We keep getting asked for a compression lug that puts aluminium cable onto copper busbars in low-voltage switchgear and transformer boxes. Panel builders and utility crews are bolting aluminium lugs straight to copper, and in damp boxes the joints corrode, loosen and run hot. I want one for the 240 mm² stranded cable (round or sector) that also takes 300 mm² solid sector. Once rounded, those conductors measure 18 to 20.3 mm across. Crews already own DIN 48083 code 32 hexagonal dies, which want a 32.5 mm round outside. The other end goes on an M12 bolt at 60 to 80 N·m with 29 mm conical washers. The flat copper bar often runs on underneath the cable, and parallel cables land at 40 mm centres.

It has to carry 400 A all day and 22.6 kA for one second, from -40 to 100 °C, and pass IEC 61238-1. The pull test there is 9.6 kN for the 240 mm² cable and asks that it doesn't slip. In service the cable is cleated, so reckon on 500 N of pull, and that mustn't bend anything. No water may get through the lug into the cable. Fitters shrink a sleeve over the finished joint. Keep it under 150 mm long and 250 g. It must come out of the bag ready to press, with nothing extra to carry or apply. Anything that has to come off first should do so by gloved hand, under 40 N, but not fall off in the van.

We'd make 50,000 a year, and I'd like the works cost under €4. We're a normal connector shop with lathes, mills, presses, a tube line, brazing, plating and several kinds of welding. Foundries, forges, extruders and moulders are all within a day's drive.

The designer's answer:

**Two metals, and where they should meet**

The cable is aluminium and the bar is copper, so somewhere the two metals must touch. My first question is whether that place can be kept out of the fitter's hands and away from damp air.

A plated all-aluminium lug is cheapest. At 80 N·m an M12 bolt pulls about 80 / (0.2 × 0.012) = 33 kN. Under a 29 mm washer with a 13 mm hole there are 528 mm², so the average pressure is 63 MPa. Aluminium soft enough to crimp yields near 28 MPa, so the palm would creep and the joint would loosen, which is the complaint I am asked to cure. Soft copper yields near 70 MPa, so on this average, with a dry bolt, it is just inside. A loose bimetal washer leaves the same soft palm and adds a piece to lose.

An all-copper lug only moves the contact problem inside the barrel. With the outside fixed by the die and the bore by the cable, it would also weigh about 480 g against a limit of 250 g.

So I use an aluminium barrel and a copper palm, joined in the factory. A copper stud pressed into aluminium is tempting. Over the 140 °C range, though, the two metals differ by about 6 × 10⁻⁶ × 21 × 140 = 0.018 mm across a 21 mm joint, and soft aluminium will not keep its grip through that. Brazing heats the whole joint long enough to grow brittle compounds. A rotary friction weld is quick, needs no filler and bonds the full face. It asks for two round, solid faces on one axis, and that decides the shape of the middle of the lug.

**Getting the barrel over the bar**

The bar runs on under the cable, so the contact face must lie outside the barrel's 16.25 mm radius. A straight palm on the axis would have no bending in it, but a 7 mm one would need a spacer of at least 12.75 mm, with one more contact to heat up. I crank the palm instead. Its contact face is 17.5 mm from the axis, 1.25 mm clear of the barrel. The price is a 14 mm offset between the line of pull and the middle of the palm.

The one-second fault sets the palm's thickness. Copper going from 90 to 250 °C stands about 143 A/mm² for a second. The palm's root is 25 mm wide, about 24.6 mm on average after draft. At 6 mm thick it would see 153 A/mm². At 7 mm it has 172 mm² and sees 131.

Bending agrees with that. At 500 N the moment is 7 N·m on a section modulus of 201 mm³, so 35 MPa, plus 3 MPa of direct pull. That is 38 MPa against about 70 for soft copper.

The crank between neck and palm carries the same current, so I keep it about 7 mm thick and 22 mm wide, with 1 mm radii in both inside corners. That gives about 150 mm², or about 150 A/mm² in the fault, which is over the 143. The pinch is only a few millimetres long, between the thick neck and the palm, and in a second heat spreads about 10 mm through copper. Heating goes with the square of the current density, so 5 mm of pinch sharing its heat with 10 mm of palm comes to √((5 × 150² + 10 × 131²) / 15) = 138 A/mm². Starting from the brief's 100 °C, copper stands only about 138, so the neck has to help: 5 mm of it, at 22,600 / 346 = 65 A/mm², brings the mean down to 124. That mean hides the peak, so the crank stays open: its hottest point has to be worked out, and the crank thickened if that passes 250 °C, ahead of the fault test.

The bolt hole is 13 mm, 29 mm from the weld, in a 32 mm eye. The eye is narrower than the barrel, so it costs nothing at 40 mm centres. After the 0.4 mm edge rounds, the seat is flat for 31.2 mm across. The blend at the foot of the head starts 16.2 mm from the hole's centre. At nominal sizes both leave room for the washer's 14.5 mm radius and the 1 mm that it can sit to one side.

**The neck and the weld**

The neck is 21 mm in diameter, or 346 mm². That is 44 % more than the conductor and 65 A/mm² in the fault, where aluminium stands about 94. At some 100 MPa the final push is about 35 kN. On the wall of a drilled barrel, 483 mm², that would be 72 MPa, which soft aluminium cannot take. The barrel is therefore welded as a solid blank, gripped close behind the weld, and drilled afterwards.

The weld throws out a collar of flash that must be turned off. For that the copper neck stays plain and round for 4 mm before the radius into the heel of the palm begins.

**The barrel**

It is 1350 aluminium, annealed so that it flows in the die, and 32.5 mm outside. The bore is 21 mm, which leaves 0.7 mm over the largest conductor. A 2.5 mm chamfer opens the mouth to 26 mm to gather loose strands. The bore is 75 mm deep at full diameter, 3.6 diameters, which a stock 140° drill manages easily. Holding 9.6 kN on an 18 mm conductor over that length needs an average grip of only 2.3 MPa.

The drill point stops 9.2 mm short of the weld. That solid end keeps water out of the cable and keeps the drill away from the joint.

**Making the copper at the price**

Copper is the dear metal, so the cost aim settles the palm's process. Milled from a block, it would start as about 360 g and finish near 87 g. At 50,000 a year a pair of forging dies is easily spread, so I have it hot forged from ETP copper rod. The parting is cranked between palm and neck, and the sides carry 3° of draft. The head slopes back 11°, which more than covers its own draft.

Only the faces that matter are cut. The contact face and the heel get 1 mm of stock. The weld end and neck need some too, which isn't in the model yet. The contact face is milled and the hole drilled in one set-up, then the weld end, neck and heel are turned in another.

**Ready from the bag**

Bare aluminium grows an oxide skin that insulates. I put 4 ml of bought oxide-inhibiting grease with zinc grit in the bore, so the crimp breaks through the skin. The grease has to stay there until the lug is fitted.

A moulded LDPE cap does this. Its 0.8 mm skirt is 21.4 mm at the wide end and tapers 2°, so it squeezes about 0.2 mm a side at the start of the bore. Its lip rests on the entry chamfer. A ribbed tab, 14 mm wide, reaches 15 mm past the barrel for finger and thumb.

**Order of work**

Degrease both weld faces. Clamp the palm by its contact face and hole, with a block behind the head to take the 35 kN so that the crank doesn't fold. Spin the blank against it, push and stop. Turn off the flash, cut the shoulder and length, drill the bore and wash. Bend samples to prove the weld. Nothing is heated after welding. Once the lug is cold, meter in the grease, push the cap home and bag it.

**Check against the brief**

- **Length, mass and pitch:** met. It is 133 mm long, or 133.8 mm with the cap, against 150 mm, and weighs about 216 g against 250 g. At 40 mm centres there is 7.5 mm between barrels. That suits cables on one bar; between phases the sleeve has to insulate.
- **Cable and dies:** met, with a 21 mm bore for at most 20.3 mm of conductor, and the 32.5 mm outside that code 32 wants.
- **Washer:** met at nominal sizes only, even off centre. With the play in the lug's hole and its own, it can sit 1 mm to one side, so it needs 2 × (14.5 + 1) = 31 mm of flat, and has 31.2 mm. The 0.1 mm left a side has yet to be set against the forging and drilling tolerances, and the eye widened to suit. On a 30 mm eye it could overhang the flat by 0.9 mm, and with the hole 1 mm nearer the head it could ride 0.3 mm up the blend.
- **80 N·m on the bolt:** to be tested. The average 63 MPa under the washer is only a tenth below soft copper's yield, and that is with a dry bolt. A greased one, at 0.15 instead of 0.2, would give 84 MPa. The bolt's lubrication must therefore be specified, and the clamp has to be proved through heat cycles.
- **Bar running underneath:** met for the bare lug, by 1.25 mm, but missed under a sleeve thicker than that, which will touch the bar. The sleeve has to be thinner than that once shrunk, as it must also cover the weld. How thick is the one your crews use, once shrunk? If it is over 1.25 mm, the palm must be cranked out by the difference before release, and each millimetre adds 2.5 MPa at 500 N. The model doesn't yet have this extra crank.
- **500 N pull:** met, at 38 MPa against about 70. First set comes near 0.9 kN.
- **9.6 kN pull test:** to be tested. The crank will not stay straight. I estimate that it opens about 6° and holds, and the aluminium neck is at its yield (9,600 / 346 = 28 MPa) before any bending. The test asks only for no slip, and it is no working load, but the neck also bends as the crank opens. That sum is still to be done, and the neck made thicker if it won't hold. At the same 40 N/mm² the 300 mm² conductor is pulled with 12 kN, or 35 MPa in the neck, so it needs its own sum and test.
- **400 A, fault current, temperature range and the rest of IEC 61238-1:** to be tested. The crank is the tightest place, at about 2.7 A/mm² steady and 150 A/mm² in the fault, where its peak temperature isn't yet known.
- **Water:** met through the lug, by the solid end. The mouth and the rim of the weld still rely on the fitter's sleeve.
- **Cap under 40 N, and staying in:** to be tested. I estimate 97 N of squeeze and a friction of 0.2, so 19 N. A bore 0.3 mm oversize leaves only about 0.05 mm of squeeze a side, so the drawing needs a bore tolerance that keeps the grip.
- **€4:** not costed. It needs quotes for the bought parts and times for our own work. Forging the copper, and using copper only beyond the weld, are the choices that serve it.

design.py (build123d, millimetres) builds the pieces and their assembly, and ends with product, the parts list, where each made piece names the folder of its shop programs. Its other words: bodies: what moves as one, the first standing still; joins: how the copies of a body hold; joints: a tree, each at 0 in the pose drawn; holds_by: the pair that keeps a setting, or hand, or load; lifted: off the floor for this move; flexible: thin and springy; stops: copies that meet at the end of a range; order: each copy with the way it comes from, and how far; show: about six seconds of the product at work; stands: false if it is held, hung or bolted down; mounted: what a wall, door or bench holds; comes_out: pulls right out; yearly: how many are made in a year; spec: the ratings, loads, sizes and flows of such a product; fills: oil, gas, sand, potting or vacuum in a vessel, not drawn.

FILE: design.py
"""Bimetallic compression lug: 240 mm2 aluminium cable to an M12 copper terminal."""
from math import radians, tan

from build123d import *


# Barrel
BARREL_D = 32.5  # for the DIN 48083 hexagonal die, code 32
BARREL_L = 88  # mouth to weld, as faced after welding
BORE_D = 21
BORE_DEPTH = 75
DRILL_POINT = 140  # a stock carbide drill
ENTRY_CHAMFER = 2.5
MOUTH_R = 2
NECK_D = 21
STUB_L = 1.5
SHOULDER_ANGLE = 35
SHOULDER_R = 1

# Palm: heights from the weld face
EYE_D = 32
EYE_Z = 29  # the head and its blend stay outside the eye: a DIN 6796 M12 conical washer, 29 across, lies flat, even 1 off centre
BOLT_HOLE_D = 13  # standard lug hole for an M12 stud
HOLE_CHAMFER = 0.3
ROOT_W = 25
PALM_T = 7  # behind the neck, the crank between head and palm is as thick
HEAD_Z = 12  # where the sloping face meets the palm
HEAD_SLOPE = 11
CROWN_W = 23
CROWN_R = 3.5
EAR_DROP = 3.5  # the palm runs on below the sloping face at both sides of the head
EAR_R = 0.8
HEEL_W = 22.2  # the crank behind the neck is as wide as the head
HEEL_R = 8  # as forged; cutting the heel and the contact face leaves a shorter round
BLEND_R = 1
EDGE_R = 0.4
FORGE_DRAFT = 3  # on the rim and the head's sides
FORGE_STOCK = 1  # on the faces that are machined

# Cap: keeps the contact grease in until the lug is fitted
CAP_D = 21.4  # the skirt's wide end, squeezed in the bore against the spring of the thin wall: it holds and seals
CAP_H = 10
CAP_WALL = 0.8
CAP_TAPER = 2
CAP_R = 2
LIP_D = 23.5
TAB_W = 14
TAB_REACH = 15  # beyond the back of the barrel, free on both sides for finger and thumb
RIB_COUNT = 3
RIB_PITCH = 3
RIB_L = 9
RIB_H = 0.4

PULL_TEST = 9600  # N

NECK_R = NECK_D / 2
BORE_R = BORE_D / 2
STUB_Z = BARREL_L - STUB_L
SHOULDER_Z = STUB_Z - (BARREL_D / 2 - NECK_R) * tan(radians(SHOULDER_ANGLE))
BORE_TIP = BORE_DEPTH + BORE_R / tan(radians(DRILL_POINT / 2))
SEAT_Y = NECK_R  # the washer's seat is level with the back of the neck
CONTACT_Y = SEAT_Y + PALM_T  # the face on the busbar stands clear of the barrel
PALM_L = EYE_Z + EYE_D / 2
EAR_Z = HEAD_Z - EAR_DROP
HEEL_Z = HEAD_Z - PALM_T  # the neck is turned round up to here, for the weld's flash and the tools that take it off
MOUTH_Z = CAP_WALL  # the cap's tab lies across the rim
TAB_Y = BARREL_D / 2 + TAB_REACH
SEAT = Plane.XZ.offset(-SEAT_Y)
CRANK = Plane(SEAT * Pos(0, HEAD_Z) * Rot(X=HEAD_SLOPE))  # square to the sloping face


def make_barrel():
    """Aluminium crimp barrel with a blind bore; origin in the middle of the mouth."""
    with BuildPart() as barrel:
        with BuildSketch(Plane.XZ) as section:
            Polygon((BORE_R + ENTRY_CHAMFER, 0), (BARREL_D / 2, 0), (BARREL_D / 2, SHOULDER_Z),
                    (NECK_R, STUB_Z), (NECK_R, BARREL_L), (0, BARREL_L),
                    (0, BORE_TIP), (BORE_R, BORE_DEPTH), (BORE_R, ENTRY_CHAMFER), align=None)
            fillet(section.vertices().filter_by(lambda v: v.X > 0 and BORE_TIP < v.Y < BARREL_L), SHOULDER_R)
            fillet(section.vertices().sort_by_distance((BARREL_D / 2, 0))[0], MOUTH_R)
        revolve(axis=Axis.Z)
    return barrel.part


def palm_head():
    """The neck's round front, run back into the palm with draft, under a sloping crown."""
    with BuildPart() as head:
        with BuildSketch():
            with BuildLine():
                front = CenterArc((0, 0), NECK_R, 180 + FORGE_DRAFT, 180 - 2 * FORGE_DRAFT)
                right = PolarLine(front @ 1, SEAT_Y + 2 * BLEND_R, 90 - FORGE_DRAFT)
                left = PolarLine(front @ 0, SEAT_Y + 2 * BLEND_R, 90 + FORGE_DRAFT)
                Line(right @ 1, left @ 1)
            make_face()
        extrude(amount=EYE_Z)
        with BuildSketch(CRANK):
            RectangleRounded(CROWN_W, 2 * HEAD_Z, CROWN_R, align=(Align.CENTER, Align.MAX))
        extrude(amount=PALM_L, both=True, mode=Mode.INTERSECT)
        fillet(head.edges().filter_by(lambda e: e.bounding_box().min.Z > 0 and e.center().Y < SEAT_Y), BLEND_R)
    return head.part


def under_heel(height):
    """The room round the neck, up to the heel, which slopes like the face of the head."""
    rise = (PALM_L - NECK_R) * tan(radians(HEAD_SLOPE))
    with BuildPart() as room:
        with BuildSketch(Plane.YZ) as section:
            Polygon((-NECK_R, -height), (-NECK_R, height), (-PALM_L, height + rise), (-PALM_L, -height), align=None)
            fillet(section.vertices().sort_by_distance((0, height))[0], BLEND_R)
        revolve(axis=Axis.Z)
    return room.part


def palm_forging():
    """The palm's forged form, with stock on the contact face and under the heel, and no hole."""
    with BuildPart() as forging:
        with BuildSketch(SEAT):
            Rectangle(ROOT_W, 2 * EYE_Z)
            with Locations((0, EYE_Z)):
                Circle(EYE_D / 2)
        extrude(amount=-(PALM_T + FORGE_STOCK))
        draft(forging.faces().filter_by(Axis.Y, reverse=True), SEAT, -FORGE_DRAFT)
        fillet(forging.edges().group_by(Axis.Y)[0], EDGE_R)
        add(palm_head())
        split(bisect_by=Plane.XY)
        seat = forging.faces().filter_by(Axis.Y).sort_by(Axis.Y)[0]
        fillet(seat.edges().sort_by_distance(CRANK.origin)[0], BLEND_R)  # runs on round the head
        add(under_heel(HEEL_Z - FORGE_STOCK), mode=Mode.SUBTRACT)
        fillet(forging.edges().group_by(Axis.Y)[-1].sort_by(Axis.Z)[0], HEEL_R)
        with BuildSketch(SEAT.offset(BLEND_R)):  # the notch under each ear
            with BuildLine():
                inner = JernArc((HEEL_W / 2, EAR_Z - EAR_R), (0, 1), EAR_R, -90)
                outer = JernArc(inner @ 1, (1, 0), EAR_R, 90)
                Polyline(outer @ 1, (ROOT_W, EYE_Z), (ROOT_W, 0), (HEEL_W / 2, 0), inner @ 0)
            make_face()
        lean = tan(radians(FORGE_DRAFT))
        notch = extrude(amount=PALM_L, dir=(-lean, 1, lean), mode=Mode.SUBTRACT)
        mirror(notch, Plane.YZ, mode=Mode.SUBTRACT)
    return forging.part


def make_palm():
    """Copper palm, cranked off a solid neck; origin in the middle of the weld face."""
    with BuildPart() as palm:
        add(palm_forging())
        split(bisect_by=SEAT.offset(-PALM_T))
        add(under_heel(HEEL_Z), mode=Mode.SUBTRACT)
        with Locations(SEAT * Pos(0, EYE_Z)):
            Hole(BOLT_HOLE_D / 2)
        chamfer(palm.edges(Select.LAST).filter_by(GeomType.CIRCLE), HOLE_CHAMFER)
    return palm.part


def make_cap():
    """Tapered plug with a ribbed side tab; its lip seats in the entry chamfer. Origin under the lip."""
    lip_z = MOUTH_Z + ENTRY_CHAMFER - (LIP_D - BORE_D) / 2
    skirt_z = lip_z + (LIP_D - CAP_D) / 2
    nose_r = CAP_D / 2 - (CAP_H - skirt_z) * tan(radians(CAP_TAPER))
    with BuildPart() as cap:
        with BuildSketch(Plane.XZ) as section:
            Polygon((0, 0), (LIP_D / 2, 0), (LIP_D / 2, lip_z), (CAP_D / 2, skirt_z), (nose_r, CAP_H), (0, CAP_H), align=None)
            fillet(section.vertices().sort_by_distance((nose_r, CAP_H))[0], CAP_R)
        revolve(axis=Axis.Z)
        offset(amount=-CAP_WALL, openings=cap.faces().sort_by(Axis.Z)[0])
        with BuildSketch():
            with Locations((0, TAB_Y / 2)):
                SlotOverall(TAB_Y, TAB_W, rotation=90)
            Circle((LIP_D - CAP_WALL) / 2, mode=Mode.SUBTRACT)
        extrude(amount=CAP_WALL)
        with BuildSketch():
            with Locations((0, TAB_Y - TAB_REACH / 2)), GridLocations(0, RIB_PITCH, 1, RIB_COUNT):
                SlotOverall(RIB_L, CAP_WALL)
        extrude(amount=CAP_WALL + RIB_H)
    return cap.part


if __name__ == "__main__":
    assembly = Compound(children=[
        Location((0, 0, MOUTH_Z)) * make_barrel(),  # Barrel-1
        Location((0, 0, MOUTH_Z + BARREL_L)) * make_palm(),  # Palm-1
        Location((0, 0, 0)) * make_cap(),  # Cap-1
    ])

product = {
    "name": "Bimetallic aluminium-copper cable lug, 240 mm2, M12",
    "yearly": 50000,
    "pieces": {
        "Barrel": {"folder": "barrel", "material": "aluminium 1350", "finish": "aluminium"},  # annealed for crimping
        "Palm": {"folder": "palm", "material": "copper ETP", "finish": "copper"},
        "Cap": {"folder": "cap", "material": "LDPE", "finish": "white plastic", "flexible": True},
    },
    "bodies": {"lug": ["Barrel-1", "Palm-1"], "cap": ["Cap-1"]},
    "joins": [["Palm-1", "Barrel-1", "weld"]],  # a rotary friction weld over the whole neck, not fused
    # The fitter picks the lug up, pulls the cap out once and throws it away; it can also be twisted
    "joints": [{"name": "uncap", "type": "slide", "on": "lug", "moves": "cap", "at": [0, 0, MOUTH_Z],
                "axis": [0, 0, -1], "range": [0, CAP_H], "comes_out": True, "lifted": True,
                "holds_by": ["Cap-1", "Barrel-1"]}],  # by the friction of its skirt
    "stops": [{"joint": "uncap", "at": 0, "between": ["Cap-1", "Barrel-1"]}],
    "fills": [{"in": "Barrel-1", "of": "contact grease", "litres": 0.004}],  # oxide inhibitor on the bore's wall
    # The barrel is welded as a solid blank, then turned, drilled and greased before the cap goes in
    "order": [{"put": ["Barrel-1"]},
              {"put": ["Palm-1"], "from": [0, 0, 1], "travel": 20},
              {"put": ["Cap-1"], "from": [0, 0, -1], "travel": 2 * CAP_H}],
    "show": [{"move": {"uncap": CAP_H}, "seconds": 3}, {"move": {"uncap": 0}, "seconds": 3}],
    "stands": False, "mounted": ["Palm-1"],  # in use the palm is bolted to a busbar
    "spec": {"mates": [["Palm-1", "lug M12"]],
             "size": [BARREL_D, BARREL_D / 2 + TAB_Y, MOUTH_Z + BARREL_L + PALM_L], "grams": 216,
             "volts": 1000, "amps": 400, "hz": 50, "ka": 22.6, "watts_lost": 2.5,
             # The crimp's pull-out test to IEC 61238-1, 40 N a mm2, and the bolt's answer to it. It asks for no slip;
             # the soft crank sets from about 900 N and opens 6 degrees without breaking, so it is no working load
             "loads": [{"on": "Barrel-1", "newtons": PULL_TEST, "way": [0, 0, -1], "at": [0, 0, BORE_DEPTH / 2]},
                       {"on": "Palm-1", "newtons": PULL_TEST, "way": [0, 0, 1],
                        "at": [0, SEAT_Y + PALM_T / 2, MOUTH_Z + BARREL_L + EYE_Z + BOLT_HOLE_D / 2]}]},
}
